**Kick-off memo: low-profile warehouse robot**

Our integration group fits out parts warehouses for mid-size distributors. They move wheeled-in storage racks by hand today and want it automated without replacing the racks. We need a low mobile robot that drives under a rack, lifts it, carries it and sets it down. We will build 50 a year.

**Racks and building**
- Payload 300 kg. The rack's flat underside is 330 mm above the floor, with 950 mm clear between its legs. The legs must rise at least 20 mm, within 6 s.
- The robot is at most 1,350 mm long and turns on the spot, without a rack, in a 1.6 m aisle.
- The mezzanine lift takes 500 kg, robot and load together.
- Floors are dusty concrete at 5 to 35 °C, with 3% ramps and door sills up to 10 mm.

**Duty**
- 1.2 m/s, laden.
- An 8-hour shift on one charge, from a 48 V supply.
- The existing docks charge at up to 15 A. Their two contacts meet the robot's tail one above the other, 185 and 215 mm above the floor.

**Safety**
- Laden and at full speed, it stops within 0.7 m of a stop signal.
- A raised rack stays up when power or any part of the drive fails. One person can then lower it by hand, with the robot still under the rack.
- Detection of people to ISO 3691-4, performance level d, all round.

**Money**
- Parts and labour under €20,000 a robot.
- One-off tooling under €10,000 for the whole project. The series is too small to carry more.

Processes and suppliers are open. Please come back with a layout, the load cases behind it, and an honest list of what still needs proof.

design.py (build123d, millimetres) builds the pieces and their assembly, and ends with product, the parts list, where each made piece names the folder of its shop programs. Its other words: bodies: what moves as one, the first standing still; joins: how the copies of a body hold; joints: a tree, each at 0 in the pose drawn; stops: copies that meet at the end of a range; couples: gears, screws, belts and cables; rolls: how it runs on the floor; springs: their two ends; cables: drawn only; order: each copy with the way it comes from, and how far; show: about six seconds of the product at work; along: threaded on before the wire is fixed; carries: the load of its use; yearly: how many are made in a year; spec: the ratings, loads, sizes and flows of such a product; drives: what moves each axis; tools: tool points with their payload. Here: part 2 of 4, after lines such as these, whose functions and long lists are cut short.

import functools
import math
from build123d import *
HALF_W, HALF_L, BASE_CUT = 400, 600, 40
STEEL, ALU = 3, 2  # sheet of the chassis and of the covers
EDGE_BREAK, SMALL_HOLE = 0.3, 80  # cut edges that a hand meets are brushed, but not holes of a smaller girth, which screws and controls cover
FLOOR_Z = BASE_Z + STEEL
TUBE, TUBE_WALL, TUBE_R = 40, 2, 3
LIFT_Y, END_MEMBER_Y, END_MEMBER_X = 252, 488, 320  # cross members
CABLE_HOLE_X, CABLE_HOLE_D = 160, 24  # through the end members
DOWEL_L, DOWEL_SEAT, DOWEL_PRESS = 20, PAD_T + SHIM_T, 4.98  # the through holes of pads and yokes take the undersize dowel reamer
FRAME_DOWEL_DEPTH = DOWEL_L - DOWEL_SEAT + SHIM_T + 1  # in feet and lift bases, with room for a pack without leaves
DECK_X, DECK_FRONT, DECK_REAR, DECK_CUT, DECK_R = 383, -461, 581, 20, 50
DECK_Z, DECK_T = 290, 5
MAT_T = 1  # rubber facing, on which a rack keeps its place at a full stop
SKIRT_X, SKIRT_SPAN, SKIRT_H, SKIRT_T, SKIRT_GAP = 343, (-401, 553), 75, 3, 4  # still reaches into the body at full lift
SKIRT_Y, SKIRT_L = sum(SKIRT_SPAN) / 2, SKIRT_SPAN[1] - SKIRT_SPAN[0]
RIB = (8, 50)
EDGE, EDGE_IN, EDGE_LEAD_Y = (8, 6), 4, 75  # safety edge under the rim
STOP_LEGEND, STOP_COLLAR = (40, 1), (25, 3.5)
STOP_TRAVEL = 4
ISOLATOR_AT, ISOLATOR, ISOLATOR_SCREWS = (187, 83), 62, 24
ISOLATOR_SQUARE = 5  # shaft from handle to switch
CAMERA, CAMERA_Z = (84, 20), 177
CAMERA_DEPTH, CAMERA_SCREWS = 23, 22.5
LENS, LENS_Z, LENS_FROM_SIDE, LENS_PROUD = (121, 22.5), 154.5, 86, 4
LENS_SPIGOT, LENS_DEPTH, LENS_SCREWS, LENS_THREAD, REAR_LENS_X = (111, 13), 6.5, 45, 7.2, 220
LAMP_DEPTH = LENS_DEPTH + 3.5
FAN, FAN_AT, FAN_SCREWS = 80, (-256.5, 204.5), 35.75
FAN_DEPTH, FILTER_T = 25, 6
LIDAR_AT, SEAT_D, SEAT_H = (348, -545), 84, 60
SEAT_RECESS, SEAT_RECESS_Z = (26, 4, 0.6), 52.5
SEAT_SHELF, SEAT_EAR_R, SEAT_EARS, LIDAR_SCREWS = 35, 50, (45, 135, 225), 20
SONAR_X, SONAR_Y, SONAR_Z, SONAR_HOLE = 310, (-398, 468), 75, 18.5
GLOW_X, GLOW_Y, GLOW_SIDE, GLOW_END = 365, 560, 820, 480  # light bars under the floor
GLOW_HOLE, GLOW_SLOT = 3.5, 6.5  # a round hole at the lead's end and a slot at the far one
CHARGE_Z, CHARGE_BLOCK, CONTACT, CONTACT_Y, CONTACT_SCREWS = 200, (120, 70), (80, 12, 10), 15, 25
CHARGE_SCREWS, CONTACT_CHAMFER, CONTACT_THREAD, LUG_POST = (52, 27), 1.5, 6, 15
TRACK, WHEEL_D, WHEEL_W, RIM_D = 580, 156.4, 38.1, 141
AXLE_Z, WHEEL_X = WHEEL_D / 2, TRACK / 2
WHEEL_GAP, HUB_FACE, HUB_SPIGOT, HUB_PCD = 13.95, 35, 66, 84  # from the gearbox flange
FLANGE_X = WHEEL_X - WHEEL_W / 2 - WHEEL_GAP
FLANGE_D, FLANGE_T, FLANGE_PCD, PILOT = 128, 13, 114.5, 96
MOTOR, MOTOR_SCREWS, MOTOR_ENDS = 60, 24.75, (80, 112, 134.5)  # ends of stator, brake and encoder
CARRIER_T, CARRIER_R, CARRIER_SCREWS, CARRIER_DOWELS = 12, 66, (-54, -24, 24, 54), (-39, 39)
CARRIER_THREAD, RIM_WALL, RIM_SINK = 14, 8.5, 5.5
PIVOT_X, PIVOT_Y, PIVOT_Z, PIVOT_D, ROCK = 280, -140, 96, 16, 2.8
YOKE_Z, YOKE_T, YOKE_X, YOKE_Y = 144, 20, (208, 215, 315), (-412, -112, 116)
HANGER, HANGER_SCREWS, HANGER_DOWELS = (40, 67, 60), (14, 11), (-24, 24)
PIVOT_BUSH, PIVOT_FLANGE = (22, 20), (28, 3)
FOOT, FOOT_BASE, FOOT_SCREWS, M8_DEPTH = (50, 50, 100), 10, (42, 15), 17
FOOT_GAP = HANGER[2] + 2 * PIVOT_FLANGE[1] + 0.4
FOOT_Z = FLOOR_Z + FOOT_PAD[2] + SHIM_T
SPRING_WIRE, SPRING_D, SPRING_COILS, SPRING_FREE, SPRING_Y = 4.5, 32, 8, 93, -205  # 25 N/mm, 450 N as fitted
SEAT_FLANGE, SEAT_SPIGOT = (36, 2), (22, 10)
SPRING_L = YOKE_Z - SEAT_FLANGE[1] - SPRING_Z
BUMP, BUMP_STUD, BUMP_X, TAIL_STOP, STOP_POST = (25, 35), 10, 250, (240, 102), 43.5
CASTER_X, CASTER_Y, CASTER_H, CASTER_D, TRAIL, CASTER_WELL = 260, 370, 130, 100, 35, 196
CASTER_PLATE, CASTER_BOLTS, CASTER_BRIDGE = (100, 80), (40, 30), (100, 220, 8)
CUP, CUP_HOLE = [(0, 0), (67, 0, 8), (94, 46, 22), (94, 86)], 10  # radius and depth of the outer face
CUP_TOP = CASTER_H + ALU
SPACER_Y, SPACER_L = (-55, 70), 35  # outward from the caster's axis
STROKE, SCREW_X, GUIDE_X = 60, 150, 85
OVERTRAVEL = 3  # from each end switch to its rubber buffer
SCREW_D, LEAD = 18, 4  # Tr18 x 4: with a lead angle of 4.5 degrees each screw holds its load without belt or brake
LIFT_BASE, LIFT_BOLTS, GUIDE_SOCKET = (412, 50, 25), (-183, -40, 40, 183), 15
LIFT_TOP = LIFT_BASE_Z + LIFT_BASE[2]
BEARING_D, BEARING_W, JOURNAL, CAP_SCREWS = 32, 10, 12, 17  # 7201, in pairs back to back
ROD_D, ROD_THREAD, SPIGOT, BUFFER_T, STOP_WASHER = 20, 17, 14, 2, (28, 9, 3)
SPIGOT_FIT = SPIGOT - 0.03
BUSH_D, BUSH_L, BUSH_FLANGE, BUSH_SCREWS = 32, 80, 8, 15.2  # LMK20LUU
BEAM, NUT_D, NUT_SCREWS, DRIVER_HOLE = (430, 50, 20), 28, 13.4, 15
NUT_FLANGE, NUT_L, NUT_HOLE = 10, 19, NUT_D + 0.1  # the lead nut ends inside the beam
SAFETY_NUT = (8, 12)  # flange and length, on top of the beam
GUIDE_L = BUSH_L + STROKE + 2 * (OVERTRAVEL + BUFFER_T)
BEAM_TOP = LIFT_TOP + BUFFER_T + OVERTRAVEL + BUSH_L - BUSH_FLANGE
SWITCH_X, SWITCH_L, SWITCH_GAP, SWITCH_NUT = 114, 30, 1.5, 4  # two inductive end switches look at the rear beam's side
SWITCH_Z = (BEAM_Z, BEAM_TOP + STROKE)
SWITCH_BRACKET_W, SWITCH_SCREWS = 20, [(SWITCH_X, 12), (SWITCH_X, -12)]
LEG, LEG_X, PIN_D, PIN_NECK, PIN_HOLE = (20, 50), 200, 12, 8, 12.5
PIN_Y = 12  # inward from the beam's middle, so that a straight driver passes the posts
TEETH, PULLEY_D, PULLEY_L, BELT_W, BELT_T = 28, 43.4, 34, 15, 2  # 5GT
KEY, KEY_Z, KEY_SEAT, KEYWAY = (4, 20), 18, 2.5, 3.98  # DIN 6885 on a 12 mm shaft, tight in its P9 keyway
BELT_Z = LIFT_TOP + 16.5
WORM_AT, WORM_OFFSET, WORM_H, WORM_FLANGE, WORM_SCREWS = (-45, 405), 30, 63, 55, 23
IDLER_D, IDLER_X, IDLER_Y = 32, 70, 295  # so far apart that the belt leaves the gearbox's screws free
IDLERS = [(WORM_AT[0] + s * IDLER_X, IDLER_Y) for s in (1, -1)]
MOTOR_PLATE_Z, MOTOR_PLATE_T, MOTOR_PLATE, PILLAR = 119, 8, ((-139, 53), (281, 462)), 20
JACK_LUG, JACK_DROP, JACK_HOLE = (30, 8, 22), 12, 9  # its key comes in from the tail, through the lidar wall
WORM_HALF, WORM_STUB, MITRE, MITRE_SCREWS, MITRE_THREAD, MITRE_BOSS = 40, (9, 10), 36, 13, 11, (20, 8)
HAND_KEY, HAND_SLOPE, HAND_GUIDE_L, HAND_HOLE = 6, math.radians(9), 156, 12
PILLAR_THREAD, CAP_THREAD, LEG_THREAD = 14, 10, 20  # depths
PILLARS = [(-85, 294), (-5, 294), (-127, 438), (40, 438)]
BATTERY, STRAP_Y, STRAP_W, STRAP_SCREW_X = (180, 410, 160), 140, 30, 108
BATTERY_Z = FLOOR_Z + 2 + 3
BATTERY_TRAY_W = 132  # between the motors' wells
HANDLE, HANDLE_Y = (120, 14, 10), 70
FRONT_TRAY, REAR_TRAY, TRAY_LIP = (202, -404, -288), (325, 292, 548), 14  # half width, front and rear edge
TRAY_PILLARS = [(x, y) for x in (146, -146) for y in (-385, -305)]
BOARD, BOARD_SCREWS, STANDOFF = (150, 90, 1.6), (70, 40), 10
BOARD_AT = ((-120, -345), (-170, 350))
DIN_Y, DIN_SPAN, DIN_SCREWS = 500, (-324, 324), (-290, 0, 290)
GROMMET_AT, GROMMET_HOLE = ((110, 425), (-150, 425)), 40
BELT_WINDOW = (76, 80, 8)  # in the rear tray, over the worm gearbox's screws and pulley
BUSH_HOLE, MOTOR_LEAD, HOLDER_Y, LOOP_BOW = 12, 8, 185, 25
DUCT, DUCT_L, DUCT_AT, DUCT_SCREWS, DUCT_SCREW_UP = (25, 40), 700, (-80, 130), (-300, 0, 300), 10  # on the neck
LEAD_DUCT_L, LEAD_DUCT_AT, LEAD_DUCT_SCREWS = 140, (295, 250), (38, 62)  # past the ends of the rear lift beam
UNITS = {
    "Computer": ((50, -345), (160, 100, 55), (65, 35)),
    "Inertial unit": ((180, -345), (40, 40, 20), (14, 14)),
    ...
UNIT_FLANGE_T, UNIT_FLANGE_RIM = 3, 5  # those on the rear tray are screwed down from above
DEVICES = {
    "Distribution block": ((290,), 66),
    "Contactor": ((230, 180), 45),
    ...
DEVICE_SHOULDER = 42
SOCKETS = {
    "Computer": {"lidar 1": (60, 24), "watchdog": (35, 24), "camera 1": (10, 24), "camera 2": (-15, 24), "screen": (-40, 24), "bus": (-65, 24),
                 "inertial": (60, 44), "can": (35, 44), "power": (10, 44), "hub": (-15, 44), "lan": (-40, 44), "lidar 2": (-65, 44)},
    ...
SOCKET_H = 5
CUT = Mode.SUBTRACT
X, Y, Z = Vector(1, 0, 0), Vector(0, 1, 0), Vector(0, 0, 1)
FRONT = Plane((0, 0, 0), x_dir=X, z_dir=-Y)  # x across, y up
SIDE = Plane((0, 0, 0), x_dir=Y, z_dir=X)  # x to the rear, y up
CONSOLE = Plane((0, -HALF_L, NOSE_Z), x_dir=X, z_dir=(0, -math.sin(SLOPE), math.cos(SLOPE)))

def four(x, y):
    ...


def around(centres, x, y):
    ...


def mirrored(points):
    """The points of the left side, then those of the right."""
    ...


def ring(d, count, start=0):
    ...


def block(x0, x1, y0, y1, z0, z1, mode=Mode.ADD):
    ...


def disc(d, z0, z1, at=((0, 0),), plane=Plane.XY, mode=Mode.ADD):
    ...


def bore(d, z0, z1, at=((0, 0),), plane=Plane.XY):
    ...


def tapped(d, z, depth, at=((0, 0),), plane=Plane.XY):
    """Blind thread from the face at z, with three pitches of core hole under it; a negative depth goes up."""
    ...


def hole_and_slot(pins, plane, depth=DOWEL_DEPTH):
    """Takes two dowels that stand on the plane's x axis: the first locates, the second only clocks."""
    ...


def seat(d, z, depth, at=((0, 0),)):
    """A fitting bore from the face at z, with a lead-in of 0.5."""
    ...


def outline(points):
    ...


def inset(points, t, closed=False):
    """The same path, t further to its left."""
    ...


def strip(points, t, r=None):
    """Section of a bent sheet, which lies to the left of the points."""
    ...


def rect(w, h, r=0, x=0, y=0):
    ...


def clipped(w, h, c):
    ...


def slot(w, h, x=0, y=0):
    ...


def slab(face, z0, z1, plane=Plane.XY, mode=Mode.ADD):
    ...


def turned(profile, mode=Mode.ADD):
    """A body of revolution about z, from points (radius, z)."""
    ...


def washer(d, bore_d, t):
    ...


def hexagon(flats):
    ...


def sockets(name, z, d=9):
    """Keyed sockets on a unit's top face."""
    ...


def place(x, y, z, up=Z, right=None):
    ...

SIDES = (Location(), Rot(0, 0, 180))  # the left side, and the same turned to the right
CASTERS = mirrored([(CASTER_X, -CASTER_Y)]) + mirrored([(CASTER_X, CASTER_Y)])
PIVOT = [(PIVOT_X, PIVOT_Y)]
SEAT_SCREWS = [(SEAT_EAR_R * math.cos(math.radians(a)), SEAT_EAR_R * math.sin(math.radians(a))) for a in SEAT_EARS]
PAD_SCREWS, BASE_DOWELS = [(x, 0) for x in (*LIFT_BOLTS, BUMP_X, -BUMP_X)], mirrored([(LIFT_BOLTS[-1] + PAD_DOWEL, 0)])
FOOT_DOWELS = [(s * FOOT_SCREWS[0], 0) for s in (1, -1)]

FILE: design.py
def make_lamp():
    with BuildPart() as p:
        slab(slot(LENS[0], LENS[1] - 1), -LAMP_DEPTH, -ALU)
        slab(slot(LENS_SPIGOT[0] + 0.6, LENS_SPIGOT[1] + 0.6), -LENS_DEPTH - 0.2, -ALU, mode=CUT)
        bore(3.3, -LAMP_DEPTH, 0, [(s * LENS_SCREWS, 0) for s in (1, -1)])
        disc(5, -LENS[1] / 2 + 2, -14, [(0, -5.6)], FRONT)  # stub of its lead
    return p.part


def make_charge_block():
    with BuildPart() as p:
        slab(rect(*CHARGE_BLOCK, 8), 0, 11)
        chamfer(p.edges().group_by(Axis.Z)[-1], 2)
        slab(rect(75, 49, 5), -4, 0)
        for s in (1, -1):
            slab(slot(CONTACT[0] + 0.6, CONTACT[1] + 0.6, 0, s * CONTACT_Y), 3, 11, mode=CUT)
        bore(4.5, -4, 3, four(CONTACT_SCREWS, CONTACT_Y))
        bore(14, -4, 3, [(0, s * CONTACT_Y) for s in (1, -1)])  # the lug posts bear on the brass itself
        bore(5, 0, 9, four(*CHARGE_SCREWS))  # heat-set inserts M4
    return p.part


def make_charge_contact():
    with BuildPart() as p:
        slab(slot(*CONTACT[:2]), 0, CONTACT[2])
        chamfer(p.edges().group_by(Axis.Z)[-1], CONTACT_CHAMFER)
        tapped(4, 0, -CONTACT_THREAD, [(s * CONTACT_SCREWS, 0) for s in (1, 0, -1)])
    return p.part


def make_lug_post():
    with BuildPart() as p:
        slab(hexagon(8), 0, LUG_POST)
        disc(4, 1 - CONTACT_THREAD, 0)
        bore(4, LUG_POST - 8, LUG_POST)
    return p.part


LUG_BARREL = (6, 7, 15)  # diameter, start and end


def make_cable_lug():  # DIN 46234 4-6
    d, start, end = LUG_BARREL
    with BuildPart() as p:
        disc(8, 0, 1)
        block(0, start + 1, -2, 2, 0, 1)
        disc(d, start, end, [(0, d / 2 + 0.2)], SIDE)
        bore(4.3, 0, 1)
    return p.part


def make_service_socket():
    with BuildPart() as p:
        turned([(0, -20), (10, -20), (10, -14), (11, -14), (11, 0), (14, 0), (14, 4, 1), (8, 4), (8, -10), (0, -10)])
        disc(3, -10, -1, ring(8, 3))
    return p.part


# ---------------------------------------------------------------- controls and sensors (z outward from the panel's face)


def make_stop_legend():
    return washer(STOP_LEGEND[0], 22.3, STOP_LEGEND[1])


def make_stop_body():
    """The head's skirt sinks into its collar."""
    z, (d, h) = STOP_LEGEND[1], STOP_COLLAR
    with BuildPart() as p:
        turned([(0, -38), (10, -38), (10, -14), (11, -14), (11, z), (d / 2, z), (d / 2, z + h, 0.4), (11.7, z + h), (11.7, z + 0.5), (8.5, z + 0.5), (8.5, 8), (10, 8), (10, 11), (0, 11)])
    return p.part


def make_stop_head():
    low = STOP_LEGEND[1] + 0.5 + STOP_TRAVEL
    with BuildPart() as p:
        turned([(8.6, low), (11.5, low), (11.5, 15.5), (16, 15.5, 0.8), (16, 22.5, 1.8), (0, 23.5), (0, 15.2), (10.1, 15.2), (10.1, 8), (8.6, 8)])
        bore(0.9, 15, 21, ring(32.2, 60))  # grip ribs
    return p.part


def panel_nut(d, flats):
    with BuildPart() as p:
        slab(hexagon(flats) if d < 20 else outline(ring(flats, 12)), -4, 0)
        bore(d, -4, 0)
    return p.part


def make_stop_nut():
    return panel_nut(22, 28)


def make_button_nut():
    return panel_nut(16, 19)


def make_button():
    with BuildPart() as p:
        turned([(0, -28), (6.5, -28), (6.5, -14), (8, -14), (8, 0), (9, 0), (9, 0.6), (7.6, 1.8), (6.6, 1.8), (6.6, 1.2), (5.2, 1.2), (5.2, 1.8), (0, 1.8)])
    return p.part


def make_release_switch():
    with BuildPart() as p:
        turned([(0, -28), (6.5, -28), (6.5, -14), (8, -14), (8, 0), (9, 0), (9, 2), (6, 3), (6, 6, 0.5), (0, 6)])
        slab(rect(1.8, 7), -8, 6, mode=CUT)
    return p.part


def make_isolator_plate():
    with BuildPart() as p:
        slab(rect(ISOLATOR, ISOLATOR, 1.5), 0, 6)
        turned([(29.4, 6), (ISOLATOR / 2, 6), (ISOLATOR / 2, 20, 0.8), (29.4, 20)])
        bore(8.1, 0, 6)
        block(-2, 20, -2, 20, 3, 6, CUT)  # ends the quarter turn
        bore(4, 0, 5.5, four(ISOLATOR_SCREWS, ISOLATOR_SCREWS))
    return p.part


def make_isolator_knob():
    with BuildPart() as p:
        slab(rect(ISOLATOR_SQUARE, ISOLATOR_SQUARE), -20, 0)
        turned([(0, 0), (4, 0), (4, 6), (29.3, 6), (29.3, 20.3), (25.5, 20.3), (25.5, 10), (0, 10)])
        slab(outline([(-2.5, -28), (2.5, -28), (7.5, 3, 30), (3.5, 23, 1), (-3.5, 23, 1), (-7.5, 3, 30)]), 10, 28)
        bore(6, 22, 28, [(0, 3)])
        disc(4, 3.2, 6, [(15, 0)])  # stop pin
    return p.part


def make_isolator_switch():
    with BuildPart() as p:
        slab(rect(58, 58, 4), -ALU - 3, -ALU)
        disc(46, -48, -ALU - 3)
        block(-29, 29, -12, 12, -48, -14)
        bore(8.2, -ALU - 3, 0)
        bore(14.1, -40.05, -ALU - 3)
        bore(4.5, -ALU - 3, 0, four(ISOLATOR_SCREWS, ISOLATOR_SCREWS))
    return p.part


def make_isolator_rotor():
    """The switch's cam shaft, which takes the handle's square."""
    with BuildPart() as p:
        disc(14, -40, -ALU - 3.05)
        slab(rect(ISOLATOR_SQUARE + 0.05, ISOLATOR_SQUARE + 0.05), -21, 0, mode=CUT)
    return p.part


def make_camera():
    with BuildPart() as p:
        slab(slot(CAMERA[1], CAMERA[0]), -CAMERA_DEPTH, 0.5)
        slab(slot(CAMERA[1] - 3, CAMERA[0] - 3), -1.5, 0.5, mode=CUT)
        bore(3, -CAMERA_DEPTH, 6 - CAMERA_DEPTH, [(0, s * CAMERA_SCREWS) for s in (1, -1)])
        block(-5, 5, 32, 38, -CAMERA_DEPTH - 2, -CAMERA_DEPTH)  # USB-C socket
    return p.part


def make_camera_glass():
    with BuildPart() as p:
        slab(slot(CAMERA[1] - 3, CAMERA[0] - 3), -1.5, 0.3)
        for y, d in ((33, 8), (12.5, 11), (-17, 8), (-31.5, 5)):  # stereo pair, colour lens and projector
            bore(d, -0.3, 0.3, [(0, y)])
            bore(d / 2, -0.9, 0, [(0, y)])
    return p.part


def make_lidar_seat():
    """Goes in from below; three ears hold it under the floor."""
    r = SEAT_D / 2
    with BuildPart(mode=Mode.PRIVATE) as recess:
        slab(rect(*SEAT_RECESS[:2], 1, 0, SEAT_RECESS_Z), 0, r + 1, FRONT)
        bore(SEAT_D - 2 * SEAT_RECESS[2], 0, SEAT_H)
    with BuildPart() as p:
        turned([(r - 3, 0), (r, 0), (r, SEAT_H - 2), (r - 1.8, SEAT_H), (r - 3, SEAT_H), (r - 3, SEAT_SHELF), (16, SEAT_SHELF), (16, SEAT_SHELF - 4), (r - 3, SEAT_SHELF - 4)])
        for a in (45, 135):
            slab(outline([(-10, SEAT_H - 4), (10, SEAT_H - 4), (14, SEAT_H), (-14, SEAT_H)]), -r, r, FRONT.rotated((0, 0, a)), CUT)
        for a in SEAT_EARS:
            slab(Rot(0, 0, a) * outline([(r - 3, -9), (SEAT_EAR_R + 6, -5, 4), (SEAT_EAR_R + 6, 5, 4), (r - 3, 9)]), -3, 0)
        bore(3.4, -3, 0, SEAT_SCREWS)
        bore(3.4, 0, SEAT_SHELF, four(LIDAR_SCREWS, LIDAR_SCREWS))
        slab(rect(24, 22, 4, 0, 16), -r, -r + 8, SIDE, CUT)  # cable way
        add(recess.part, mode=CUT)
    return p.part


def make_lidar():
    with BuildPart() as p:
        turned([(0, 0), (38.5, 0), (38.5, 21), (34.5, 21), (34.5, 39, 1.2), (0, 39)])
        bore(3, 0, 6, four(LIDAR_SCREWS, LIDAR_SCREWS))
        bore(3.6, 19.5, 21, ring(73, 4, 45))
        disc(3, 19.5, 21, ring(73, 4, 45))  # heads of its case screws
        bore(1.3, 20, 21, ring(73, 4, 45))
        bore(2.5, 38.6, 39, [(0, 0), (0, -22)])  # centre mark and state lamp
    return p.part


def make_sonar():
    """Snaps into the coated band behind a barb."""
    r = SONAR_HOLE / 2 - 0.1
    with BuildPart() as p:
        turned([(0, -18), (r, -18), (r, -8), (r + 0.55, -STEEL - 0.8), (r + 0.55, -STEEL - 0.3), (r, -STEEL - 0.3), (r, 0), (12, 0), (12, 0.6), (8.8, 2), (8, 2), (8, 1.2), (7.2, 1.2), (7.2, 2), (0, 2)])
    return p.part


def make_fan_frame():
    with BuildPart() as p:
        slab(rect(FAN, FAN, 4), -FAN_DEPTH, 0)
        turned([(0, -FAN_DEPTH), (38.2, -FAN_DEPTH), (38.2, -4), (39.3, 0), (0, 0)], CUT)
        disc(33, -FAN_DEPTH, 3 - FAN_DEPTH)
        for a in (45, 135):
            slab(Rot(0, 0, a) * rect(79, 4), -FAN_DEPTH, 2 - FAN_DEPTH)
        disc(26, 3 - FAN_DEPTH, -5)
        bore(4.3, -FAN_DEPTH, 0, four(FAN_SCREWS, FAN_SCREWS))  # 71.5 square, as on every 80 mm fan
    return p.part


def make_fan_rotor():
    blade = outline([(15, -7), (35, -11, 2), (37.4, 9, 1), (15, 7)])
    with BuildPart() as p:
        turned([(13.05, -21.9), (17, -21.9), (17, -1.5, 2), (0, -1.5), (0, -4.95), (13.05, -4.95)])
        for k in range(7):
            slab(blade, -0.6, 0.6, Plane(Rot(0, 0, 360 * k / 7) * Pos(0, 0, -11.5) * Rot(42, 0, 0)))
        turned([(37.2, -FAN_DEPTH), (45, -FAN_DEPTH), (45, 0), (37.2, 0)], CUT)
    return p.part


def make_fan_filter():  # the fan blows inward through it; drawn without its felt mat
    with BuildPart() as p:
        slab(rect(FAN, FAN, 4), -FILTER_T, 0)
        bore(FAN - 4, -FILTER_T, 0)
        for a in (0, 60, 120):
            slab(Rot(0, 0, a) * rect(FAN - 2, 2), -FILTER_T, 1.5 - FILTER_T)
        bore(5.5, -FILTER_T, 0, four(FAN_SCREWS, FAN_SCREWS))
    return p.part


def light_bar(length):
    with BuildPart() as p:
        block(-length / 2, length / 2, -7, 7, -3, 0)
        slab(outline([(-7, -3), (-7, -8, 4), (7, -8, 4), (7, -3)]), 18 - length / 2, length / 2 - 18, SIDE)
        bore(GLOW_HOLE, -3, 0, [(8 - length / 2, 0)])
        slab(slot(GLOW_SLOT, GLOW_HOLE, length / 2 - 8), -3, 0, mode=CUT)
    return p.part


def make_side_light_bar():
    return light_bar(GLOW_SIDE)


def make_end_light_bar():
    return light_bar(GLOW_END)


# ---------------------------------------------------------------- drive unit (z along the axle, outward from the gearbox flange)

ADAPTER = FLANGE_T + 4
GLAND_Z, GLAND_X, GLAND_Y, BRAKE_GLAND_Z = -122, 10, 45, -102


def motor_section():
    h, c = MOTOR / 2, MOTOR_SCREWS - 5.75
    quarter = [(h, c, 1), (c, c, 5), (c, h, 1)]
    return outline([(*q, r) for k in range(4) for x, y, r in quarter for q in [((x, y), (-y, x), (-x, -y), (y, -x))[k]]])


def glands(at):
    disc(15, -MOTOR / 2, -MOTOR / 2 - 4, at, FRONT)
    disc(13, -MOTOR / 2, -GLAND_Y, at, FRONT)


def make_motor_stator():
    with BuildPart() as p:
        slab(clipped(MOTOR, MOTOR, 1.5), -7.5, 0)
        slab(motor_section(), -MOTOR_ENDS[0], -7.5)
        disc(49.97, 0, 3)
        bore(14.06, -MOTOR_ENDS[0], 3)
        bore(33, -70, -12)
        bore(5.5, -7.5, 0, four(MOTOR_SCREWS, MOTOR_SCREWS))
    return p.part


def make_motor_brake():
    with BuildPart() as p:
        slab(motor_section(), -MOTOR_ENDS[1], -MOTOR_ENDS[0])
        bore(14.5, -MOTOR_ENDS[1], -MOTOR_ENDS[0])
        bore(42, -92.3, -87.7)
        glands([(0, BRAKE_GLAND_Z)])
    return p.part


def make_motor_encoder():
    with BuildPart() as p:
        slab(motor_section(), -MOTOR_ENDS[2], -MOTOR_ENDS[1])
        bore(34, -130, -MOTOR_ENDS[1])
        glands([(s * GLAND_X, GLAND_Z) for s in (1, -1)])
    return p.part


def make_motor_rotor():
    """Shaft with magnets, brake disc and encoder disc."""
    with BuildPart() as p:
        turned([(0, -123), (15, -123), (15, -121), (7, -121), (7, -92), (20, -92), (20, -88), (7, -88), (7, -69.9), (16, -69.9), (16, -12.1), (7, -12.1), (7, 29.3), (6.3, 30), (0, 30)])
        block(6, 8, -8, 8, 10, 30, CUT)
    return p.part


def make_gearbox_housing():
    with BuildPart() as p:
        turned([(15.05, -FLANGE_T), (FLANGE_D / 2, -FLANGE_T), (FLANGE_D / 2, 0), (PILOT / 2 - 0.015, 0), (PILOT / 2 - 0.015, 12.5), (PILOT / 2 - 0.5, 13), (35, 13), (35, 30), (15.05, 30)])
        slab(clipped(64, 64, 3), -ADAPTER, -FLANGE_T)
        bore(30.1, -ADAPTER, 0)
        seat(50, -ADAPTER, -3.5)
        bore(6.5, -FLANGE_T, 0, ring(FLANGE_PCD, 4))
        bore(5, -ADAPTER, 12 - ADAPTER, four(MOTOR_SCREWS, MOTOR_SCREWS))
    return p.part


def make_gearbox_hub():
    r = HUB_SPIGOT / 2 - 0.015
    with BuildPart() as p:
        turned([(35.03, 13.05), (47.5, 13.05), (47.5, HUB_FACE), (r, HUB_FACE), (r, 51), (r - 1, 52), (12, 52), (12, 53), (0, 53), (0, 30.05), (35.03, 30.05)])
        bore(5, HUB_FACE - 16, HUB_FACE, ring(HUB_PCD, 8))
    return p.part


def coupling(d, z0, z1):
    """A gearbox's input, bored for the motor's flatted shaft; z from the motor's flange."""
    with BuildPart() as p:
        disc(d, z0, z1)
        seat(14, z0, z0 - 30.5)
        block(6, 7.2, -4, 4, 10.5, 30.5)
    return p.part


def make_gearbox_sun():
    return coupling(30, 6, ADAPTER + 30)


def make_rim():
    z0, z1, r = WHEEL_GAP, WHEEL_GAP + WHEEL_W, RIM_D / 2
    bore_r = HUB_SPIGOT / 2
    with BuildPart() as p:
        turned([(r, z0), (r, z1), (bore_r + 0.5, z1), (bore_r, z1 - 0.5), (bore_r, HUB_FACE + 0.5), (bore_r + 0.5, HUB_FACE), (r - RIM_WALL, HUB_FACE, 2), (r - RIM_WALL, z0)])
        bore(5.5, z0, z1, ring(HUB_PCD, 8))
        bore(10, z1 - RIM_SINK, z1, ring(HUB_PCD, 8))
    return p.part


def make_tyre():
    z0, z1, r = WHEEL_GAP, WHEEL_GAP + WHEEL_W, WHEEL_D / 2
    with BuildPart() as p:
        turned([(RIM_D / 2, z0), (r - 0.6, z0, 3), (r, (z0 + z1) / 2), (r - 0.6, z1, 3), (RIM_D / 2, z1)])
    return p.part


CARRIER_TOP = YOKE_Z - AXLE_Z
CARRIER_EDGE = Plane((0, CARRIER_TOP, CARRIER_T / 2), x_dir=X, z_dir=Y)
CARRIER_X = FLANGE_X + CARRIER_T / 2


def carrier_outline():
    return outline([(CARRIER_R, CARRIER_TOP), (-CARRIER_R, CARRIER_TOP), (-CARRIER_R, -CARRIER_R, CARRIER_R), (CARRIER_R, -CARRIER_R, CARRIER_R)])


def make_carrier():
    with BuildPart() as p:
        slab(carrier_outline(), 0, CARRIER_T)
        seat(PILOT, 0, -CARRIER_T)
        bore(6, 0, CARRIER_T, ring(FLANGE_PCD, 4))
        tapped(6, 0, CARRIER_THREAD, [(x, 0) for x in CARRIER_SCREWS], CARRIER_EDGE)
        hole_and_slot(CARRIER_DOWELS, CARRIER_EDGE)
    return p.part


YOKE_SCREWS, YOKE_DOWELS = ([(CARRIER_X, y) for y in ys] for ys in (CARRIER_SCREWS, CARRIER_DOWELS))
HANGER_PINS = [(PIVOT_X + x, PIVOT_Y) for x in HANGER_DOWELS]


def make_yoke():
    """The rocker's arm, in the left side's plan; turned over, it is the right one."""
    (head, inner, outer), (front, notch, tail), beside_tyre = YOKE_X, YOKE_Y, FLANGE_X + CARRIER_T
    flare = CASTER_PLATE[1] / 2 - CASTER_Y
    with BuildPart() as p:
        slab(outline([(x, y, 8) for x, y in ((head, front), (outer, front), (outer, notch), (beside_tyre, notch), (beside_tyre, tail), (inner, tail), (inner, flare + 30), (head, flare))]), 0, YOKE_T)
        bore(6.6, 0, YOKE_T, YOKE_SCREWS)
        bore(9, 0, YOKE_T, around(PIVOT, *HANGER_SCREWS))
        bore(DOWEL_PRESS, 0, YOKE_T, YOKE_DOWELS + HANGER_PINS)
        bore(8, 0, YOKE_T, around(CASTERS[:1], *CASTER_BOLTS))
        bore(6, 0, YOKE_T, [(PIVOT_X, SPRING_Y)])
    return p.part


# Hanger, foot and pivot: z along the pivot, outward; y up
HANGER_TOP = Plane((0, YOKE_Z - PIVOT_Z, 0), x_dir=Z, z_dir=Y)
FOOT_SOLE = Plane((0, FOOT_Z - PIVOT_Z, 0), x_dir=Z, z_dir=-Y)


def make_hanger():
    (w, h, l), top = HANGER, HANGER_TOP.origin.Y
    with BuildPart() as p:
        block(-w / 2, w / 2, top - h, top, -l / 2, l / 2)
        for s in (1, -1):
            seat(PIVOT_BUSH[0], s * l / 2, s * l / 2)
        tapped(8, 0, M8_DEPTH, four(*HANGER_SCREWS), HANGER_TOP)
        hole_and_slot(HANGER_DOWELS, HANGER_TOP)
    return p.part


def make_foot():
    """A clevis, reamed through both cheeks at once."""
    (w, h, l), sole = FOOT, FOOT_SOLE.origin.Y
    with BuildPart() as p:
        block(-w / 2, w / 2, sole, sole + h, -l / 2, l / 2)
        seat(PIVOT_D, l / 2, l)
        block(-w, w, sole + FOOT_BASE, sole + h, -FOOT_GAP / 2, FOOT_GAP / 2, CUT)
        tapped(8, 0, M8_DEPTH, four(*FOOT_SCREWS), FOOT_SOLE)
        hole_and_slot([x for x, _ in FOOT_DOWELS], FOOT_SOLE, FRAME_DOWEL_DEPTH)
    return p.part


def make_pivot_bush():
    (d, l), (flange, t), r = PIVOT_BUSH, PIVOT_FLANGE, PIVOT_D / 2 + 0.01
    with BuildPart() as p:
        turned([(r, t - l), (d / 2 - 0.5, t - l), (d / 2, t - l + 0.5), (d / 2, 0), (flange / 2, 0), (flange / 2, t), (r + 0.5, t), (r, t - 0.5)])
    return p.part


def make_pivot_screw():  # ISO 7379
    l, r = FOOT[2], PIVOT_D / 2 - 0.015
    with BuildPart() as p:
        turned([(0, -l - 18), (5.3, -l - 18), (6, -l - 17.3), (6, -l), (r - 0.5, -l), (r, 0.5 - l), (r, 0), (12, 0), (12, 11), (0, 11)])
        slab(hexagon(8), 5, 11, mode=CUT)
    return p.part


def make_spring():
    return washer(SPRING_D, SPRING_D - 2 * SPRING_WIRE, SPRING_L)


def make_spring_seat():
    (flange, t), (d, h) = SEAT_FLANGE, SEAT_SPIGOT
    with BuildPart() as p:
        turned([(3.3, 0), (flange / 2, 0), (flange / 2, t), (d / 2, t), (d / 2, h - 1), (d / 2 - 1, h), (3.3, h)])
    return p.part


def make_bump_stop():
    with BuildPart() as p:
        disc(BUMP[0], 0, BUMP[1])
        disc(8, -BUMP_STUD, 0)
    return p.part


# ---------------------------------------------------------------- caster (z = 0 at the top of its plate)

CASTER_AXLE = CASTER_D / 2 - CASTER_H

def make_caster_plate():
    with BuildPart() as p:
        slab(rect(*CASTER_PLATE, 8), -5, 0)
        turned([(10.03, -17), (35, -17, 3), (35, -5), (15.1, -5), (15.1, -12), (10.03, -12)])
        bore(9, -5, 0, four(*CASTER_BOLTS))
    return p.part


def make_caster_fork():
    cheek = outline([(-26, -23), (-22, -36, 10), (TRAIL - 8, CASTER_AXLE - 14, 12), (TRAIL + 16, CASTER_AXLE - 10, 12), (26, -23)])
    with BuildPart() as p:
        turned([(0, -23), (36, -23), (36, -17, 2), (10, -17), (10, -11.95), (15, -11.95), (15, -6), (0, -6)])
        for s in (1, -1):
            slab(cheek, s * 20, s * 24, SIDE)
            slab(Pos(TRAIL, CASTER_AXLE) * hexagon(17), s * 24, s * 30, SIDE)
        disc(12, -20, 20, [(TRAIL, CASTER_AXLE)], SIDE)
    return p.part


def make_caster_wheel():
    r = CASTER_D / 2
    half = [(6.03, 19.9), (16, 19.9), (16, 12), (36, 12), (38, 19), (r, 19, 4)]
    with BuildPart() as p:
        turned(half + [(x, -z, *rest) for x, z, *rest in half[::-1]])
    return p.part


def make_caster_cup():
    """Houses a caster and closes its hole in the floor; z runs down from its top."""
    with BuildPart() as p:
        revolve(Plane.XZ * strip(CUP, ALU), Axis.Z)
        bore(CUP_HOLE, 0, ALU)
        bore(9, 0, ALU, four(*CASTER_BOLTS))
    return p.part


def make_caster_block():
    with BuildPart() as p:
        slab(rect(*CASTER_PLATE), 0, YOKE_Z - CUP_TOP)
        bore(9, 0, YOKE_Z - CUP_TOP, four(*CASTER_BOLTS))
    return p.part


# ---------------------------------------------------------------- lift

SCREWS, GUIDES = ([(s * x, 0) for s in (1, -1)] for x in (SCREW_X, GUIDE_X))
BEARING_HOLE = 27
BASE_SOLE = Plane((0, 0, 0), x_dir=X, z_dir=-Z)


def make_lift_base():
    l, w, h = LIFT_BASE
    with BuildPart() as p:
        slab(rect(l, w), 0, h)
        seat(BEARING_D, h, 2 * BEARING_W, SCREWS)
        bore(BEARING_HOLE, 0, h, SCREWS)
        seat(SPIGOT, h, GUIDE_SOCKET, GUIDES)
        bore(9, 0, h, GUIDES + [(x, 0) for x in LIFT_BOLTS])
        hole_and_slot([x for x, _ in BASE_DOWELS], BASE_SOLE, FRAME_DOWEL_DEPTH)
        tapped(4, h, CAP_THREAD, around(SCREWS, CAP_SCREWS, CAP_SCREWS) + SWITCH_SCREWS)
    return p.part


def make_lift_rod():
    """Ground shaft from z = 0, with a spigot below."""
    r, s, below = ROD_D / 2, SPIGOT_FIT / 2, GUIDE_SOCKET - 0.5
    with BuildPart() as p:
        turned([(0, -below), (s - 0.5, -below), (s, 0.5 - below), (s, 0), (r - 0.5, 0), (r, 0.5), (r, GUIDE_L - 0.5), (r - 0.5, GUIDE_L), (0, GUIDE_L)])
        tapped(8, -below, -ROD_THREAD)
        tapped(8, GUIDE_L, ROD_THREAD)
    return p.part


def make_bushing():
    r = BUSH_D / 2 - 0.015
    with BuildPart() as p:
        turned([(10.02, BUSH_FLANGE - BUSH_L), (r - 0.6, BUSH_FLANGE - BUSH_L), (r, BUSH_FLANGE - BUSH_L + 0.6), (r, 0), (10.02, 0)])
        slab(clipped(42, 42, 3.2), 0, BUSH_FLANGE)
        bore(ROD_D + 0.04, 0, BUSH_FLANGE)
        bore(5.5, 0, BUSH_FLANGE, four(BUSH_SCREWS, BUSH_SCREWS))
        bore(9, 3, BUSH_FLANGE, four(BUSH_SCREWS, BUSH_SCREWS))
    return p.part


def make_buffer():
    return washer(STOP_WASHER[0], ROD_D + 0.4, BUFFER_T)


SWITCH_FACE = BEAM[1] / 2 + SWITCH_GAP
SWITCH_WALL = SWITCH_FACE + 1 + SWITCH_NUT


def make_switch_bracket():
    """Stands on the lift base, between a guide rod and a lead screw."""
    w, back = SWITCH_BRACKET_W, SWITCH_WALL + STEEL
    with BuildPart() as p:
        slab(strip([(-w, 0), (back, 0), (back, SWITCH_Z[1] - LIFT_TOP + w / 2)], STEEL), SWITCH_X - w / 2, SWITCH_X + w / 2, SIDE)
        bore(4.5, 0, STEEL, SWITCH_SCREWS)
        bore(8.5, -back, -SWITCH_WALL, [(SWITCH_X, z - LIFT_TOP) for z in SWITCH_Z], FRONT)
    return p.part


def make_end_switch():  # z = 0 at its sensing face
    return sleeve(8, 0, 0, SWITCH_L)


def make_bearing_cap():
    with BuildPart() as p:
        slab(rect(48, 48, 6), 0, STEEL)
        bore(BEARING_HOLE, 0, STEEL)
        bore(4.5, 0, STEEL, four(CAP_SCREWS, CAP_SCREWS))
    return p.part


def make_bearing_inner():
    return washer(18.4, JOURNAL, BEARING_W)


def make_bearing_outer():
    return washer(BEARING_D, 18.5, BEARING_W)


SET_SCREW_Z = 10
KEY_FLOOR = JOURNAL / 2 - KEY_SEAT


def pulley_seat(z):
    """Keyway, and a flat for the set screw, on a journal whose pulley stands at z."""
    slab(slot(KEYWAY, KEY[1], 0, z + KEY_Z), KEY_FLOOR, JOURNAL, FRONT, CUT)
    block(5, 7, -6, 6, z + 4, z + 16, CUT)


def make_key():
    with BuildPart() as p:
        slab(slot(*KEY), 0, KEY[0])
    return p.part


def make_lead_screw():
    """z = 0 at the top of its bearings."""
    top, end, r = BEAM_TOP + SAFETY_NUT[1] + STROKE + OVERTRAVEL + 1 - LIFT_TOP, -2 * BEARING_W - 8, SCREW_D / 2
    with BuildPart() as p:
        turned([(0, end), (5.3, end), (6, end + 0.7), (6, PULLEY_L), (r, PULLEY_L), (r, top - 2), (r - 2, top), (0, top)])
        pulley_seat(0)
    return p.part


def make_lead_nut():
    r, thread = NUT_D / 2 - 0.02, SCREW_D / 2 + 0.03
    with BuildPart() as p:
        turned([(thread, -NUT_FLANGE), (24, -NUT_FLANGE), (24, 0), (r, 0), (r, NUT_L - 0.7), (r - 0.7, NUT_L), (thread, NUT_L)])
        bore(5.5, -NUT_FLANGE, 0, four(NUT_SCREWS, NUT_SCREWS))
    return p.part


def make_safety_nut():
    """Its thread has 1 mm of play, so that it carries only when the lead nut fails; eight holes set it in steps of 0.5."""
    (t, l), r, thread = SAFETY_NUT, NUT_D / 2, SCREW_D / 2 + 0.03
    with BuildPart() as p:
        turned([(thread, 0), (24, 0), (24, t), (r, t), (r, l), (thread, l)])
        bore(5.5, 0, t, ring(NUT_SCREWS * math.sqrt(8), 8))
    return p.part


def make_pulley():
    r = PULLEY_D / 2
    with BuildPart() as p:
        turned([(6, 0), (8.8, 0), (8.8, 5), (15, 5), (15, 14), (24, 14), (24, 15.5), (r, 15.5), (r, 32.5), (24, 32.5), (24, PULLEY_L), (6, PULLEY_L)])
        bore(3.1, 15.5, 32.5, ring(PULLEY_D - 1.2, TEETH))
        bore(5, 0, 16, [(0, SET_SCREW_Z)], SIDE)
        block(-KEY[0] / 2 - 0.01, KEY[0] / 2 + 0.01, 0, -KEY_FLOOR - KEY[0] - 0.3, 0, PULLEY_L, CUT)
    return p.part


def make_idler_stud():
    z = BELT_Z - 1.5 - MOTOR_PLATE_Z - MOTOR_PLATE_T
    with BuildPart() as p:
        slab(hexagon(19), 0, 8)
        turned([(0, -8), (4, -8), (4, 8), (8, 8), (8, z - 0.05), (6, z - 0.05), (6, z + 18.05), (8, z + 18.05), (8, z + 20), (0, z + 20)])
    return p.part


def make_idler_roller():
    return washer(IDLER_D, 12.06, 18)


# The belt's wheels, anticlockwise: centre, and radius of the belt's toothed face (negative where its back runs on an idler)
BELT_WHEELS = [((SCREW_X, -LIFT_Y), PULLEY_D / 2), ((SCREW_X, LIFT_Y), PULLEY_D / 2), (IDLERS[0], -IDLER_D / 2 - BELT_T), (WORM_AT, PULLEY_D / 2),
               (IDLERS[1], -IDLER_D / 2 - BELT_T), ((-SCREW_X, LIFT_Y), PULLEY_D / 2), ((-SCREW_X, -LIFT_Y), PULLEY_D / 2)]


def belt_line(out):
    wheels, normals, edges = [(Vector(*c), r + out) for c, r in BELT_WHEELS], [], []
    for (a, ra), (b, rb) in zip(wheels, wheels[1:] + wheels[:1]):
        normals.append((b - a).normalized().rotate(Axis.Z, -math.degrees(math.acos((ra - rb) / (b - a).length))))
        edges.append(Edge.make_line(a + normals[-1] * ra, b + normals[-1] * rb))
    for k, (c, r) in enumerate(wheels):
        edges.append(Edge.make_tangent_arc(c + normals[k - 1] * r, Z.cross(normals[k - 1]), c + normals[k] * r))
    return Wire(edges)


def make_belt():  # drawn without its teeth
    with BuildPart() as p:
        slab(Face(belt_line(BELT_T), [belt_line(0)]), 0, BELT_W)
    return p.part


WORM_INPUT = Plane((WORM_FLANGE, -WORM_OFFSET, -WORM_H / 2), x_dir=Y, z_dir=-X)
WORM_BACK = Plane((0, WORM_HALF, -JACK_DROP), x_dir=X, z_dir=Y)
WORM_END = Plane((-WORM_HALF, -WORM_OFFSET, -WORM_H / 2), x_dir=(0, math.cos(HAND_SLOPE), math.sin(HAND_SLOPE)), z_dir=-X)  # x along the hand key
WORM_L = WORM_FLANGE + WORM_HALF


def make_worm_housing():
    """Size 030; z = 0 at its top face, on the output's axis."""
    with BuildPart() as p:
        slab(outline([(WORM_HALF, WORM_HALF, 14), (-WORM_HALF, WORM_HALF, 14), (-WORM_HALF, -57, 4), (WORM_HALF, -57, 4)]), -WORM_H, 0)
        slab(clipped(MOTOR, MOTOR, 1.5), 0, 10, WORM_INPUT)
        disc(46, 10, 16, plane=WORM_INPUT)
        bore(50, 0, 3.5, plane=WORM_INPUT)
        bore(22.1, 0, 34.05, plane=WORM_INPUT)
        bore(15.1, 0, 85.05, plane=WORM_INPUT)
        bore(5, 0, 10, four(MOTOR_SCREWS, MOTOR_SCREWS), WORM_INPUT)
        bore(20.06, -55, 0)
        bore(44.6, -42.05, -20.95)
        bore(6, -11, 0, four(WORM_SCREWS, WORM_SCREWS))
        bore(6, -20, 0, plane=WORM_BACK)
        bore(WORM_STUB[0] + 0.1, 0, WORM_L, plane=WORM_INPUT)
        bore(4, -MITRE_THREAD, 0, four(MITRE_SCREWS, MITRE_SCREWS), WORM_END)
    return p.part


def make_worm():
    with BuildPart() as p:
        add(coupling(22, 4, 34))
        disc(15, 34, 85)
        d, l = WORM_STUB
        disc(d, 85, WORM_L + l)
        block(d / 2 - 1, d, -d, d, WORM_L, WORM_L + l, CUT)
    return p.part


# The mitre gearbox: z = 0 on the worm housing; each gear's z runs outward from where the two axes cross
MITRE_IN = Plane((0, 0, MITRE / 2), x_dir=X, z_dir=-Z)
MITRE_OUT = Plane((0, 0, MITRE / 2), x_dir=Y, z_dir=X)
MITRE_END, MITRE_SINK = MITRE / 2 + MITRE_BOSS[1], 4.5


def make_mitre_housing():
    with BuildPart() as p:
        slab(clipped(MITRE, MITRE, 1), 0, MITRE)
        disc(MITRE_BOSS[0], 0, MITRE_END, plane=MITRE_OUT)
        for plane in (MITRE_IN, MITRE_OUT):
            bore(14.06, -2, MITRE_END, plane=plane)
            bore(17.2, 8.95, 13.05, plane=plane)
        bore(4.5, 0, MITRE, four(MITRE_SCREWS, MITRE_SCREWS))
        bore(7.5, MITRE - MITRE_SINK, MITRE, four(MITRE_SCREWS, MITRE_SCREWS))
    return p.part


def mitre_gear(end):  # drawn without its teeth
    turned([(0, 7.5), (7, 7.5), (7, 9), (8.5, 9), (8.5, 13), (7, 13), (7, end), (0, end)])


def make_mitre_input():
    d, end = WORM_STUB[0], MITRE / 2 - 0.05
    with BuildPart() as p:
        mitre_gear(end)
        seat(d, end, end)
        block(d / 2 - 1, d / 2 + 0.5, -3, 3, 7.5, end - 0.5)
    return p.part


def make_mitre_output():
    with BuildPart() as p:
        mitre_gear(MITRE_END - 0.05)
        slab(hexagon(HAND_KEY + 0.1), MITRE_END - 12, MITRE_END, mode=CUT)
    return p.part


def make_key_guide():
    """Leads the hand key from the hole in the lidar wall to its socket."""
    boss, way, end = MITRE_BOSS[0] / 2 + 0.15, HAND_KEY / 2 + 1, HAND_GUIDE_L
    with BuildPart() as p:
        turned([(boss, MITRE / 2), (boss + 2, MITRE / 2), (boss + 2, MITRE_END + 3), (way + 2, MITRE_END + 12), (way + 2, end - 10), (way + 6, end), (way + 4.5, end), (way, end - 11),
                (way, MITRE_END + 0.5), (boss, MITRE_END + 0.5)])
    return p.part


def make_worm_wheel():
    z = LIFT_TOP - MOTOR_PLATE_Z
    with BuildPart() as p:
        turned([(0, -54), (10, -54), (10, -42), (22, -42), (22, -21), (10, -21), (10, z), (6, z), (6, z + PULLEY_L - 0.6), (5.4, z + PULLEY_L), (0, z + PULLEY_L)])
        pulley_seat(z)
    return p.part


def make_motor_plate():
    """The gearbox hangs in slots, along which the jack screw draws it to tension the belt."""
    (x0, x1), (y0, y1) = MOTOR_PLATE
    with BuildPart() as p:
        slab(rect(x1 - x0, y1 - y0, 8, (x0 + x1) / 2, (y0 + y1) / 2), 0, MOTOR_PLATE_T)
        slab(slot(24, 36, *WORM_AT), 0, MOTOR_PLATE_T, mode=CUT)
        for x, y in around([WORM_AT], WORM_SCREWS, WORM_SCREWS):
            slab(slot(6.6, 18, x, y), 0, MOTOR_PLATE_T, mode=CUT)
        bore(7, 0, MOTOR_PLATE_T, PILLARS)
        bore(8, 0, MOTOR_PLATE_T, IDLERS)
    return p.part


def make_jack_lug():
    """Hangs from the motor plate's rear edge."""
    w, t, h = JACK_LUG
    with BuildPart() as p:
        block(-w / 2, w / 2, -t, 0, -h, 0)
        bore(7, 0, t, [(0, -JACK_DROP)], FRONT)
    return p.part


BEAM_ENDS = [Plane((s * BEAM[0] / 2, PIN_Y, BEAM[2] / 2), x_dir=Y, z_dir=X * s) for s in (1, -1)]
PINS = mirrored([(LEG_X, PIN_Y)])
LEG_SCREW_WALL = BEAM[0] / 2 - LEG_X


def make_lift_beam():
    """y points to the robot's middle. The base's screws are driven through it."""
    l, w, h = BEAM
    with BuildPart() as p:
        slab(rect(l, w), 0, h)
        seat(NUT_HOLE, 0, -h, SCREWS)
        seat(BUSH_D, h, h, GUIDES)
        seat(PIN_HOLE, h, h, PINS)
        bore(5, 0, h, around(SCREWS, NUT_SCREWS, NUT_SCREWS) + around(GUIDES, BUSH_SCREWS, BUSH_SCREWS))
        bore(DRIVER_HOLE, 0, h, [(x, 0) for x in LIFT_BOLTS])
        for end in BEAM_ENDS:
            bore(8, -LEG_SCREW_WALL, 0, plane=end)
    return p.part


LEG_H = DECK_Z - BEAM_TOP


def make_deck_leg():
    """Stands on the lift beam; all four are tapped through one jig after welding."""
    with BuildPart() as p:
        slab(rect(*LEG), 0, LEG_H)
        tapped(8, 0, -LEG_THREAD, [(0, PIN_Y)])
    return p.part


def make_leg_pin():
    """Finds its hole by the taper; the leg screw enters its groove."""
    r, neck, middle = PIN_D / 2, PIN_NECK / 2, -BEAM[2] / 2
    with BuildPart() as p:
        turned([(0, -BEAM[2]), (neck, -BEAM[2]), (r, middle - 6), (r, middle - 4.2), (neck, middle - 4.2), (neck, middle + 4.2), (r, middle + 4.2), (r, 0), (4, 0), (4, 15), (0, 15)])
        slab(hexagon(4), -BEAM[2], 4 - BEAM[2], mode=CUT)
    return p.part


DECK_HALF = [(DECK_X - DECK_CUT, DECK_FRONT), (DECK_X, DECK_FRONT + DECK_CUT), (DECK_X, DECK_REAR, DECK_R)]
DECK = DECK_HALF + [(-x, *rest) for x, *rest in DECK_HALF[::-1]]
RIB_Y = LIFT_Y + LEG[1] / 2 + RIB[0] / 2


def make_deck(brushed=True):
    with BuildPart() as p:
        slab(outline(DECK), 0, DECK_T)
        if brushed:
            chamfer(p.edges().filter_by(Axis.Z, reverse=True), EDGE_BREAK)
    return p.part


def make_deck_mat():
    with BuildPart() as p:
        slab(outline(inset(DECK, 0.5, True)), 0, MAT_T)
    return p.part


def make_deck_skirt():
    """One of two halves. They close the gap under the raised deck and carry its overhangs; z = 0 at the deck."""
    with BuildPart() as p:
        slab(strip([(0, -SKIRT_L / 2), (SKIRT_X, -SKIRT_L / 2), (SKIRT_X, SKIRT_L / 2), (0, SKIRT_L / 2)], SKIRT_T), -SKIRT_H, 0)
        slab(rect(12, 2 * EDGE[1], 3), SKIRT_X - SKIRT_T, SKIRT_X, SIDE, CUT)  # way of the safety edge's lead
    return p.part


def make_deck_rib():
    with BuildPart() as p:
        slab(rect(2 * (SKIRT_X - SKIRT_T), RIB[0]), -RIB[1], 0)
    return p.part


def make_safety_edge():
    with BuildPart() as p:
        slab(outline(inset(DECK, EDGE_IN, True)), -EDGE[1], 0)
        slab(outline(inset(DECK, EDGE_IN + EDGE[0], True)), -EDGE[1], 0, mode=CUT)
    return p.part


# ---------------------------------------------------------------- battery and electrics


def make_battery():
    with BuildPart() as p:
        slab(rect(*BATTERY[:2], 6), 0, BATTERY[2])
        fillet(p.edges().group_by(Axis.Z)[-1], 3)
        sockets("Battery", BATTERY[2], 16)
        bore(8, BATTERY[2] + SOCKET_H - 13, BATTERY[2] + SOCKET_H, [SOCKETS["Battery"]["plus"]])
        l, w, h = HANDLE
        for y in (HANDLE_Y, -HANDLE_Y):  # a grip over a recess for the fingers
            slab(rect(l - 2 * w, 4 * w, 6, 0, y), BATTERY[2] - 2 * h, BATTERY[2], mode=CUT)
            slab(slot(l, w, 0, y), BATTERY[2], BATTERY[2] + h)
    return p.part


FUSE_BLOCK, FUSE_SEAT = (40, 44, 24), 14


def make_fuse_holder():
    """Bolted straight on the battery's plus post, so that no lead is without a fuse."""
    with BuildPart() as p:
        slab(rect(*FUSE_BLOCK[:2], 4), 0, FUSE_BLOCK[2])
        bore(8.5, 0, FUSE_SEAT)
        bore(15, FUSE_SEAT, FUSE_BLOCK[2])
    return p.part


def make_battery_mat():
    with BuildPart() as p:
        slab(rect(BATTERY_TRAY_W - 4, BATTERY[1] - 6, 6), 0, 3)
    return p.part


FOAM_T, FOAM_FITTED = 5, 3.5
STRAP_T, STRAP_HALF, STRAP_TOP, STRAP_END = 2, BATTERY[0] / 2 + 0.5, BATTERY_Z + BATTERY[2] + FOAM_FITTED - FLOOR_Z, STRAP_SCREW_X + 10


def make_battery_strap():
    half = [(STRAP_HALF, STRAP_TOP), (STRAP_HALF, 0), (STRAP_END, 0)]
    with BuildPart() as p:
        slab(strip([(-x, z) for x, z in half[::-1]] + half, STRAP_T), -STRAP_W / 2, STRAP_W / 2, FRONT)
        bore(5.5, 0, STRAP_T, [(s * STRAP_SCREW_X, 0) for s in (1, -1)])
    return p.part


def make_strap_pad():  # squeezed by 30% on the battery
    with BuildPart() as p:
        slab(rect(BATTERY[0] - 10, STRAP_W, 3), 0, FOAM_T)
    return p.part


def unit_screws(*names):
    return [q for name in names for q in around([UNITS[name][0]], *UNITS[name][2])]


FRONT_UNITS, REAR_UNITS = ("Computer", "Inertial unit"), ("Wheel driver", "Lift driver", "Braking resistor", "Router")
SPACERS = [TRAY_PILLARS, mirrored([(CASTER_X, CASTER_Y + y) for y in SPACER_Y])]


def tray(span, spacers, board):
    x, y0, y1 = span
    slab(strip([(y0, TRAY_LIP), (y0, 0), (y1, 0), (y1, TRAY_LIP)], ALU), -x, x, SIDE)
    bore(7.5, 0, ALU, spacers)
    bore(4.2, 0, ALU, around([board], *BOARD_SCREWS))  # pressed standoffs M3


def make_front_tray():
    with BuildPart() as p:
        tray(FRONT_TRAY, SPACERS[0], BOARD_AT[0])
        bore(4.5, 0, ALU, unit_screws(*FRONT_UNITS))
    return p.part


def make_rear_tray():
    """Stays in, and wired, while the belt is tensioned or changed or a unit is swapped."""
    with BuildPart() as p:
        tray(REAR_TRAY, SPACERS[1], BOARD_AT[1])
        bore(5.4, 0, ALU, [(x, DIN_Y) for x in DIN_SCREWS] + unit_screws(*REAR_UNITS))  # clinch nuts M4
        slab(rect(*BELT_WINDOW, *WORM_AT), 0, ALU, mode=CUT)
        bore(GROMMET_HOLE, 0, ALU, GROMMET_AT)
    return p.part


def grommet(hole, wall):
    r = hole / 2
    with BuildPart() as p:
        turned([(r - 2.5, -2), (r + 2, -2, 1), (r + 2, 0), (r, 0), (r, wall), (r + 2, wall), (r + 2, wall + 2, 1), (r - 2.5, wall + 2)])
    return p.part


def make_grommet():
    return grommet(GROMMET_HOLE, ALU)


def make_tube_grommet():
    return grommet(CABLE_HOLE_D, TUBE_WALL)


def make_lead_bush():
    r = BUSH_HOLE / 2
    with BuildPart() as p:
        turned([(MOTOR_LEAD / 2, -STEEL), (r, -STEEL), (r, 0), (r + 2, 0), (r + 2, 2, 1), (MOTOR_LEAD / 2, 2)])
    return p.part


HOLDER_LEADS = [(0, AXLE_Z + s * GLAND_X - FLOOR_Z) for s in (-1, 1)] + [(BRAKE_GLAND_Z - GLAND_Z, AXLE_Z - FLOOR_Z)]


def make_lead_holder():
    """Holds the fixed ends of a wheel motor's loops; the leads go in through the slits, so their plugs stay on."""
    x0, x1 = -15, HOLDER_LEADS[-1][0] + 15
    with BuildPart() as p:
        slab(outline([(x1, 0), (x1, 49, 4), (x0, 49, 4), (x0, 0)]), -STEEL / 2, STEEL / 2)
        bore(BUSH_HOLE, -STEEL, STEEL, HOLDER_LEADS)
        for x, y in HOLDER_LEADS:
            block(x, x1 if x else x0, y - MOTOR_LEAD / 2, y + MOTOR_LEAD / 2, -STEEL, STEEL, CUT)
    return p.part


def make_spacer():
    with BuildPart() as p:
        slab(hexagon(13), 0, SPACER_L)
        disc(6, -8, 0)
        bore(6, SPACER_L - 12, SPACER_L)
    return p.part


def unit(name, fins=0):
    """A bought box with sockets, and with flanges or with threads in its bottom."""
    _, (w, d, h), screws = UNITS[name]
    with BuildPart() as p:
        slab(rect(w, d, 3), 0, h)
        if name in REAR_UNITS:
            slab(rect(*(2 * (half + UNIT_FLANGE_RIM) for half in screws), 2), 0, UNIT_FLANGE_T)
            bore(4.5, 0, UNIT_FLANGE_T, four(*screws))
        else:
            bore(4, 0, 9, four(*screws))
        if name == "Computer":
            for x, z in SOCKETS[name].values():
                block(x - 7, x + 7, -d / 2 - SOCKET_H, -d / 2, z - 4, z + 4)
        else:
            sockets(name, h, 12)
        for k in range(fins):
            across = (k - (fins - 1) / 2) * 8
            slab(rect(w, 5, 0, 0, across) if w > d else rect(5, d, 0, across, 0), h - 7, h, mode=CUT)
    return p.part


def make_computer():
    return unit("Computer", 11)


def make_inertial_unit():
    return unit("Inertial unit")


def make_wheel_driver():
    return unit("Wheel driver", 6)


def make_lift_driver():
    return unit("Lift driver", 4)


def make_braking_resistor():
    return unit("Braking resistor")


def make_router():
    return unit("Router")


def make_antenna():
    with BuildPart() as p:
        turned([(0, -11), (3, -11), (3, 0), (22, 0), (21, 12, 5), (0, 12)])
    return p.part


def make_mounting_rail():  # top hat 35 x 7.5 to EN 60715
    half = [(13.5, 0), (13.5, 6.5), (17.5, 6.5), (17.5, 7.5), (12.5, 7.5), (12.5, 1)]
    with BuildPart() as p:
        slab(outline(half + [(-y, z) for y, z in half[::-1]]), *DIN_SPAN, SIDE)
        bore(4.5, 0, 1, [(x, 0) for x in DIN_SCREWS])
    return p.part


def device(name):
    """Clips on the 35 mm rail; its terminals sit on the two shoulders."""
    w = DEVICES[name][1]
    half = [(17.5, 7.5), (17.5, 6.5), (16.9, 6.5), (17.5, 4), (45, 4), (45, DEVICE_SHOULDER), (22, DEVICE_SHOULDER), (22, 62, 2)]
    with BuildPart() as p:
        slab(outline(half + [(-y, *rest) for y, *rest in half[::-1]]), -w / 2, w / 2, SIDE)
        sockets(name if name in SOCKETS else "Converter", DEVICE_SHOULDER)
    return p.part


def make_input_board():
    with BuildPart() as p:
        slab(rect(*BOARD[:2]), 0, BOARD[2])
        bore(3.2, 0, BOARD[2], four(*BOARD_SCREWS))
    return p.part


def duct(length, screws):
    """Slotted wiring duct: x along it, z from its back to its open side."""
    depth, w = DUCT
    with BuildPart() as p:
        slab(outline([(-w / 2, 0), (w / 2, 0), (w / 2, depth), (w / 2 - 1.5, depth), (w / 2 - 1.5, 1.5), (1.5 - w / 2, 1.5), (1.5 - w / 2, depth), (-w / 2, depth)]), -length / 2, length / 2, SIDE)
        with Locations((0, 0, depth)), GridLocations(40, 0, length // 40, 1):
            Box(8, w, 2 * (depth - 6), mode=CUT)
        bore(4.5, 0, 1.5, screws)
    return p.part


DUCT_SPOTS, LEAD_DUCT_SPOTS = [(x, DUCT_SCREW_UP) for x in DUCT_SCREWS], [(x, 0) for x in LEAD_DUCT_SCREWS]


def make_duct():
    return duct(DUCT_L, DUCT_SPOTS)


def make_lead_duct():
    return duct(LEAD_DUCT_L, LEAD_DUCT_SPOTS)


# ---------------------------------------------------------------- standard parts


@functools.cache
def make_screw(name):
    """ISO4762, ISO7380, ISO4026 or TAPPING, by its name."""
    kind, size = name.split()
    d, l = map(float, size.lstrip("M").split("x"))
    with BuildPart() as p:
        disc(d, -l, 0)
        if kind == "ISO4762":
            disc({4: 7, 5: 8.5, 6: 10, 8: 13, 3: 5.5}[d], 0, d)
            slab(hexagon(0.8 * d), d / 2, d, mode=CUT)
        elif kind == "ISO7380":
            r = {3: 2.85, 4: 3.8, 5: 4.75, 6: 5.25, 8: 7}[d]
            turned([(0, 0), (r, 0), (r, 0.1 * d), (0.75 * r, 0.38 * d), (0.4 * r, 0.55 * d), (0, 0.55 * d)])
        elif kind == "TAPPING":
            turned([(0, 0), (0.95 * d, 0), (0.95 * d, 0.48 * d), (0.62 * d, 0.83 * d), (0, 0.83 * d)])
    return p.part


def clinch_nut(d, body, shank):
    with BuildPart() as p:
        disc(body, 0, 2)
        disc(shank, -0.9, 0)
        bore(d, -0.9, 2)
    return p.part


def nut(d, flats, h):
    with BuildPart() as p:
        slab(hexagon(flats), 0, h)
        bore(d, 0, h)
    return p.part


def sleeve(d, bore_d, z0, z1):
    with BuildPart() as p:
        disc(d, z0, z1)
        if bore_d:
            bore(bore_d, z0, z1)
    return p.part


# ---------------------------------------------------------------- where the copies stand

FLIP = Rot(180, 0, 0)


def on(frames, *places):
    """The same places in each of several frames."""
    return [frame * at for frame in frames for at in places]


def spots(points, z, flipped=False):
    return [Pos(x, y, z) * (FLIP if flipped else Location()) for x, y in points]


def console(u, v):
    return CONSOLE.location * Pos(u, v, 0)


def side_wall(y, z):
    return [place(s * HALF_W, y, z, X * s) for s in (1, -1)]


def rear_wall(x, z):
    return place(x, HALF_L, z, Y)


HERE = [Location()]
AXLES = on(SIDES, place(FLANGE_X, 0, AXLE_Z, X))
PIVOTS = [place(s * PIVOT_X, PIVOT_Y, PIVOT_Z, X * s) for s in (1, -1)]
SPRING_AT = mirrored([(PIVOT_X, SPRING_Y)])
LIFTS = on(SIDES, Pos(0, -LIFT_Y, 0))
WORM = Pos(*WORM_AT, MOTOR_PLATE_Z)
MOTORS = [axle * Pos(0, 0, -ADAPTER) * Rot(0, 0, a) for axle, a in zip(AXLES, (-90, 90))] + [WORM * WORM_INPUT.location * Rot(0, 0, -90)]  # glands to the rear
MITRE_AT = WORM * WORM_END.location
HAND_DRIVE = MITRE_AT * MITRE_OUT.location
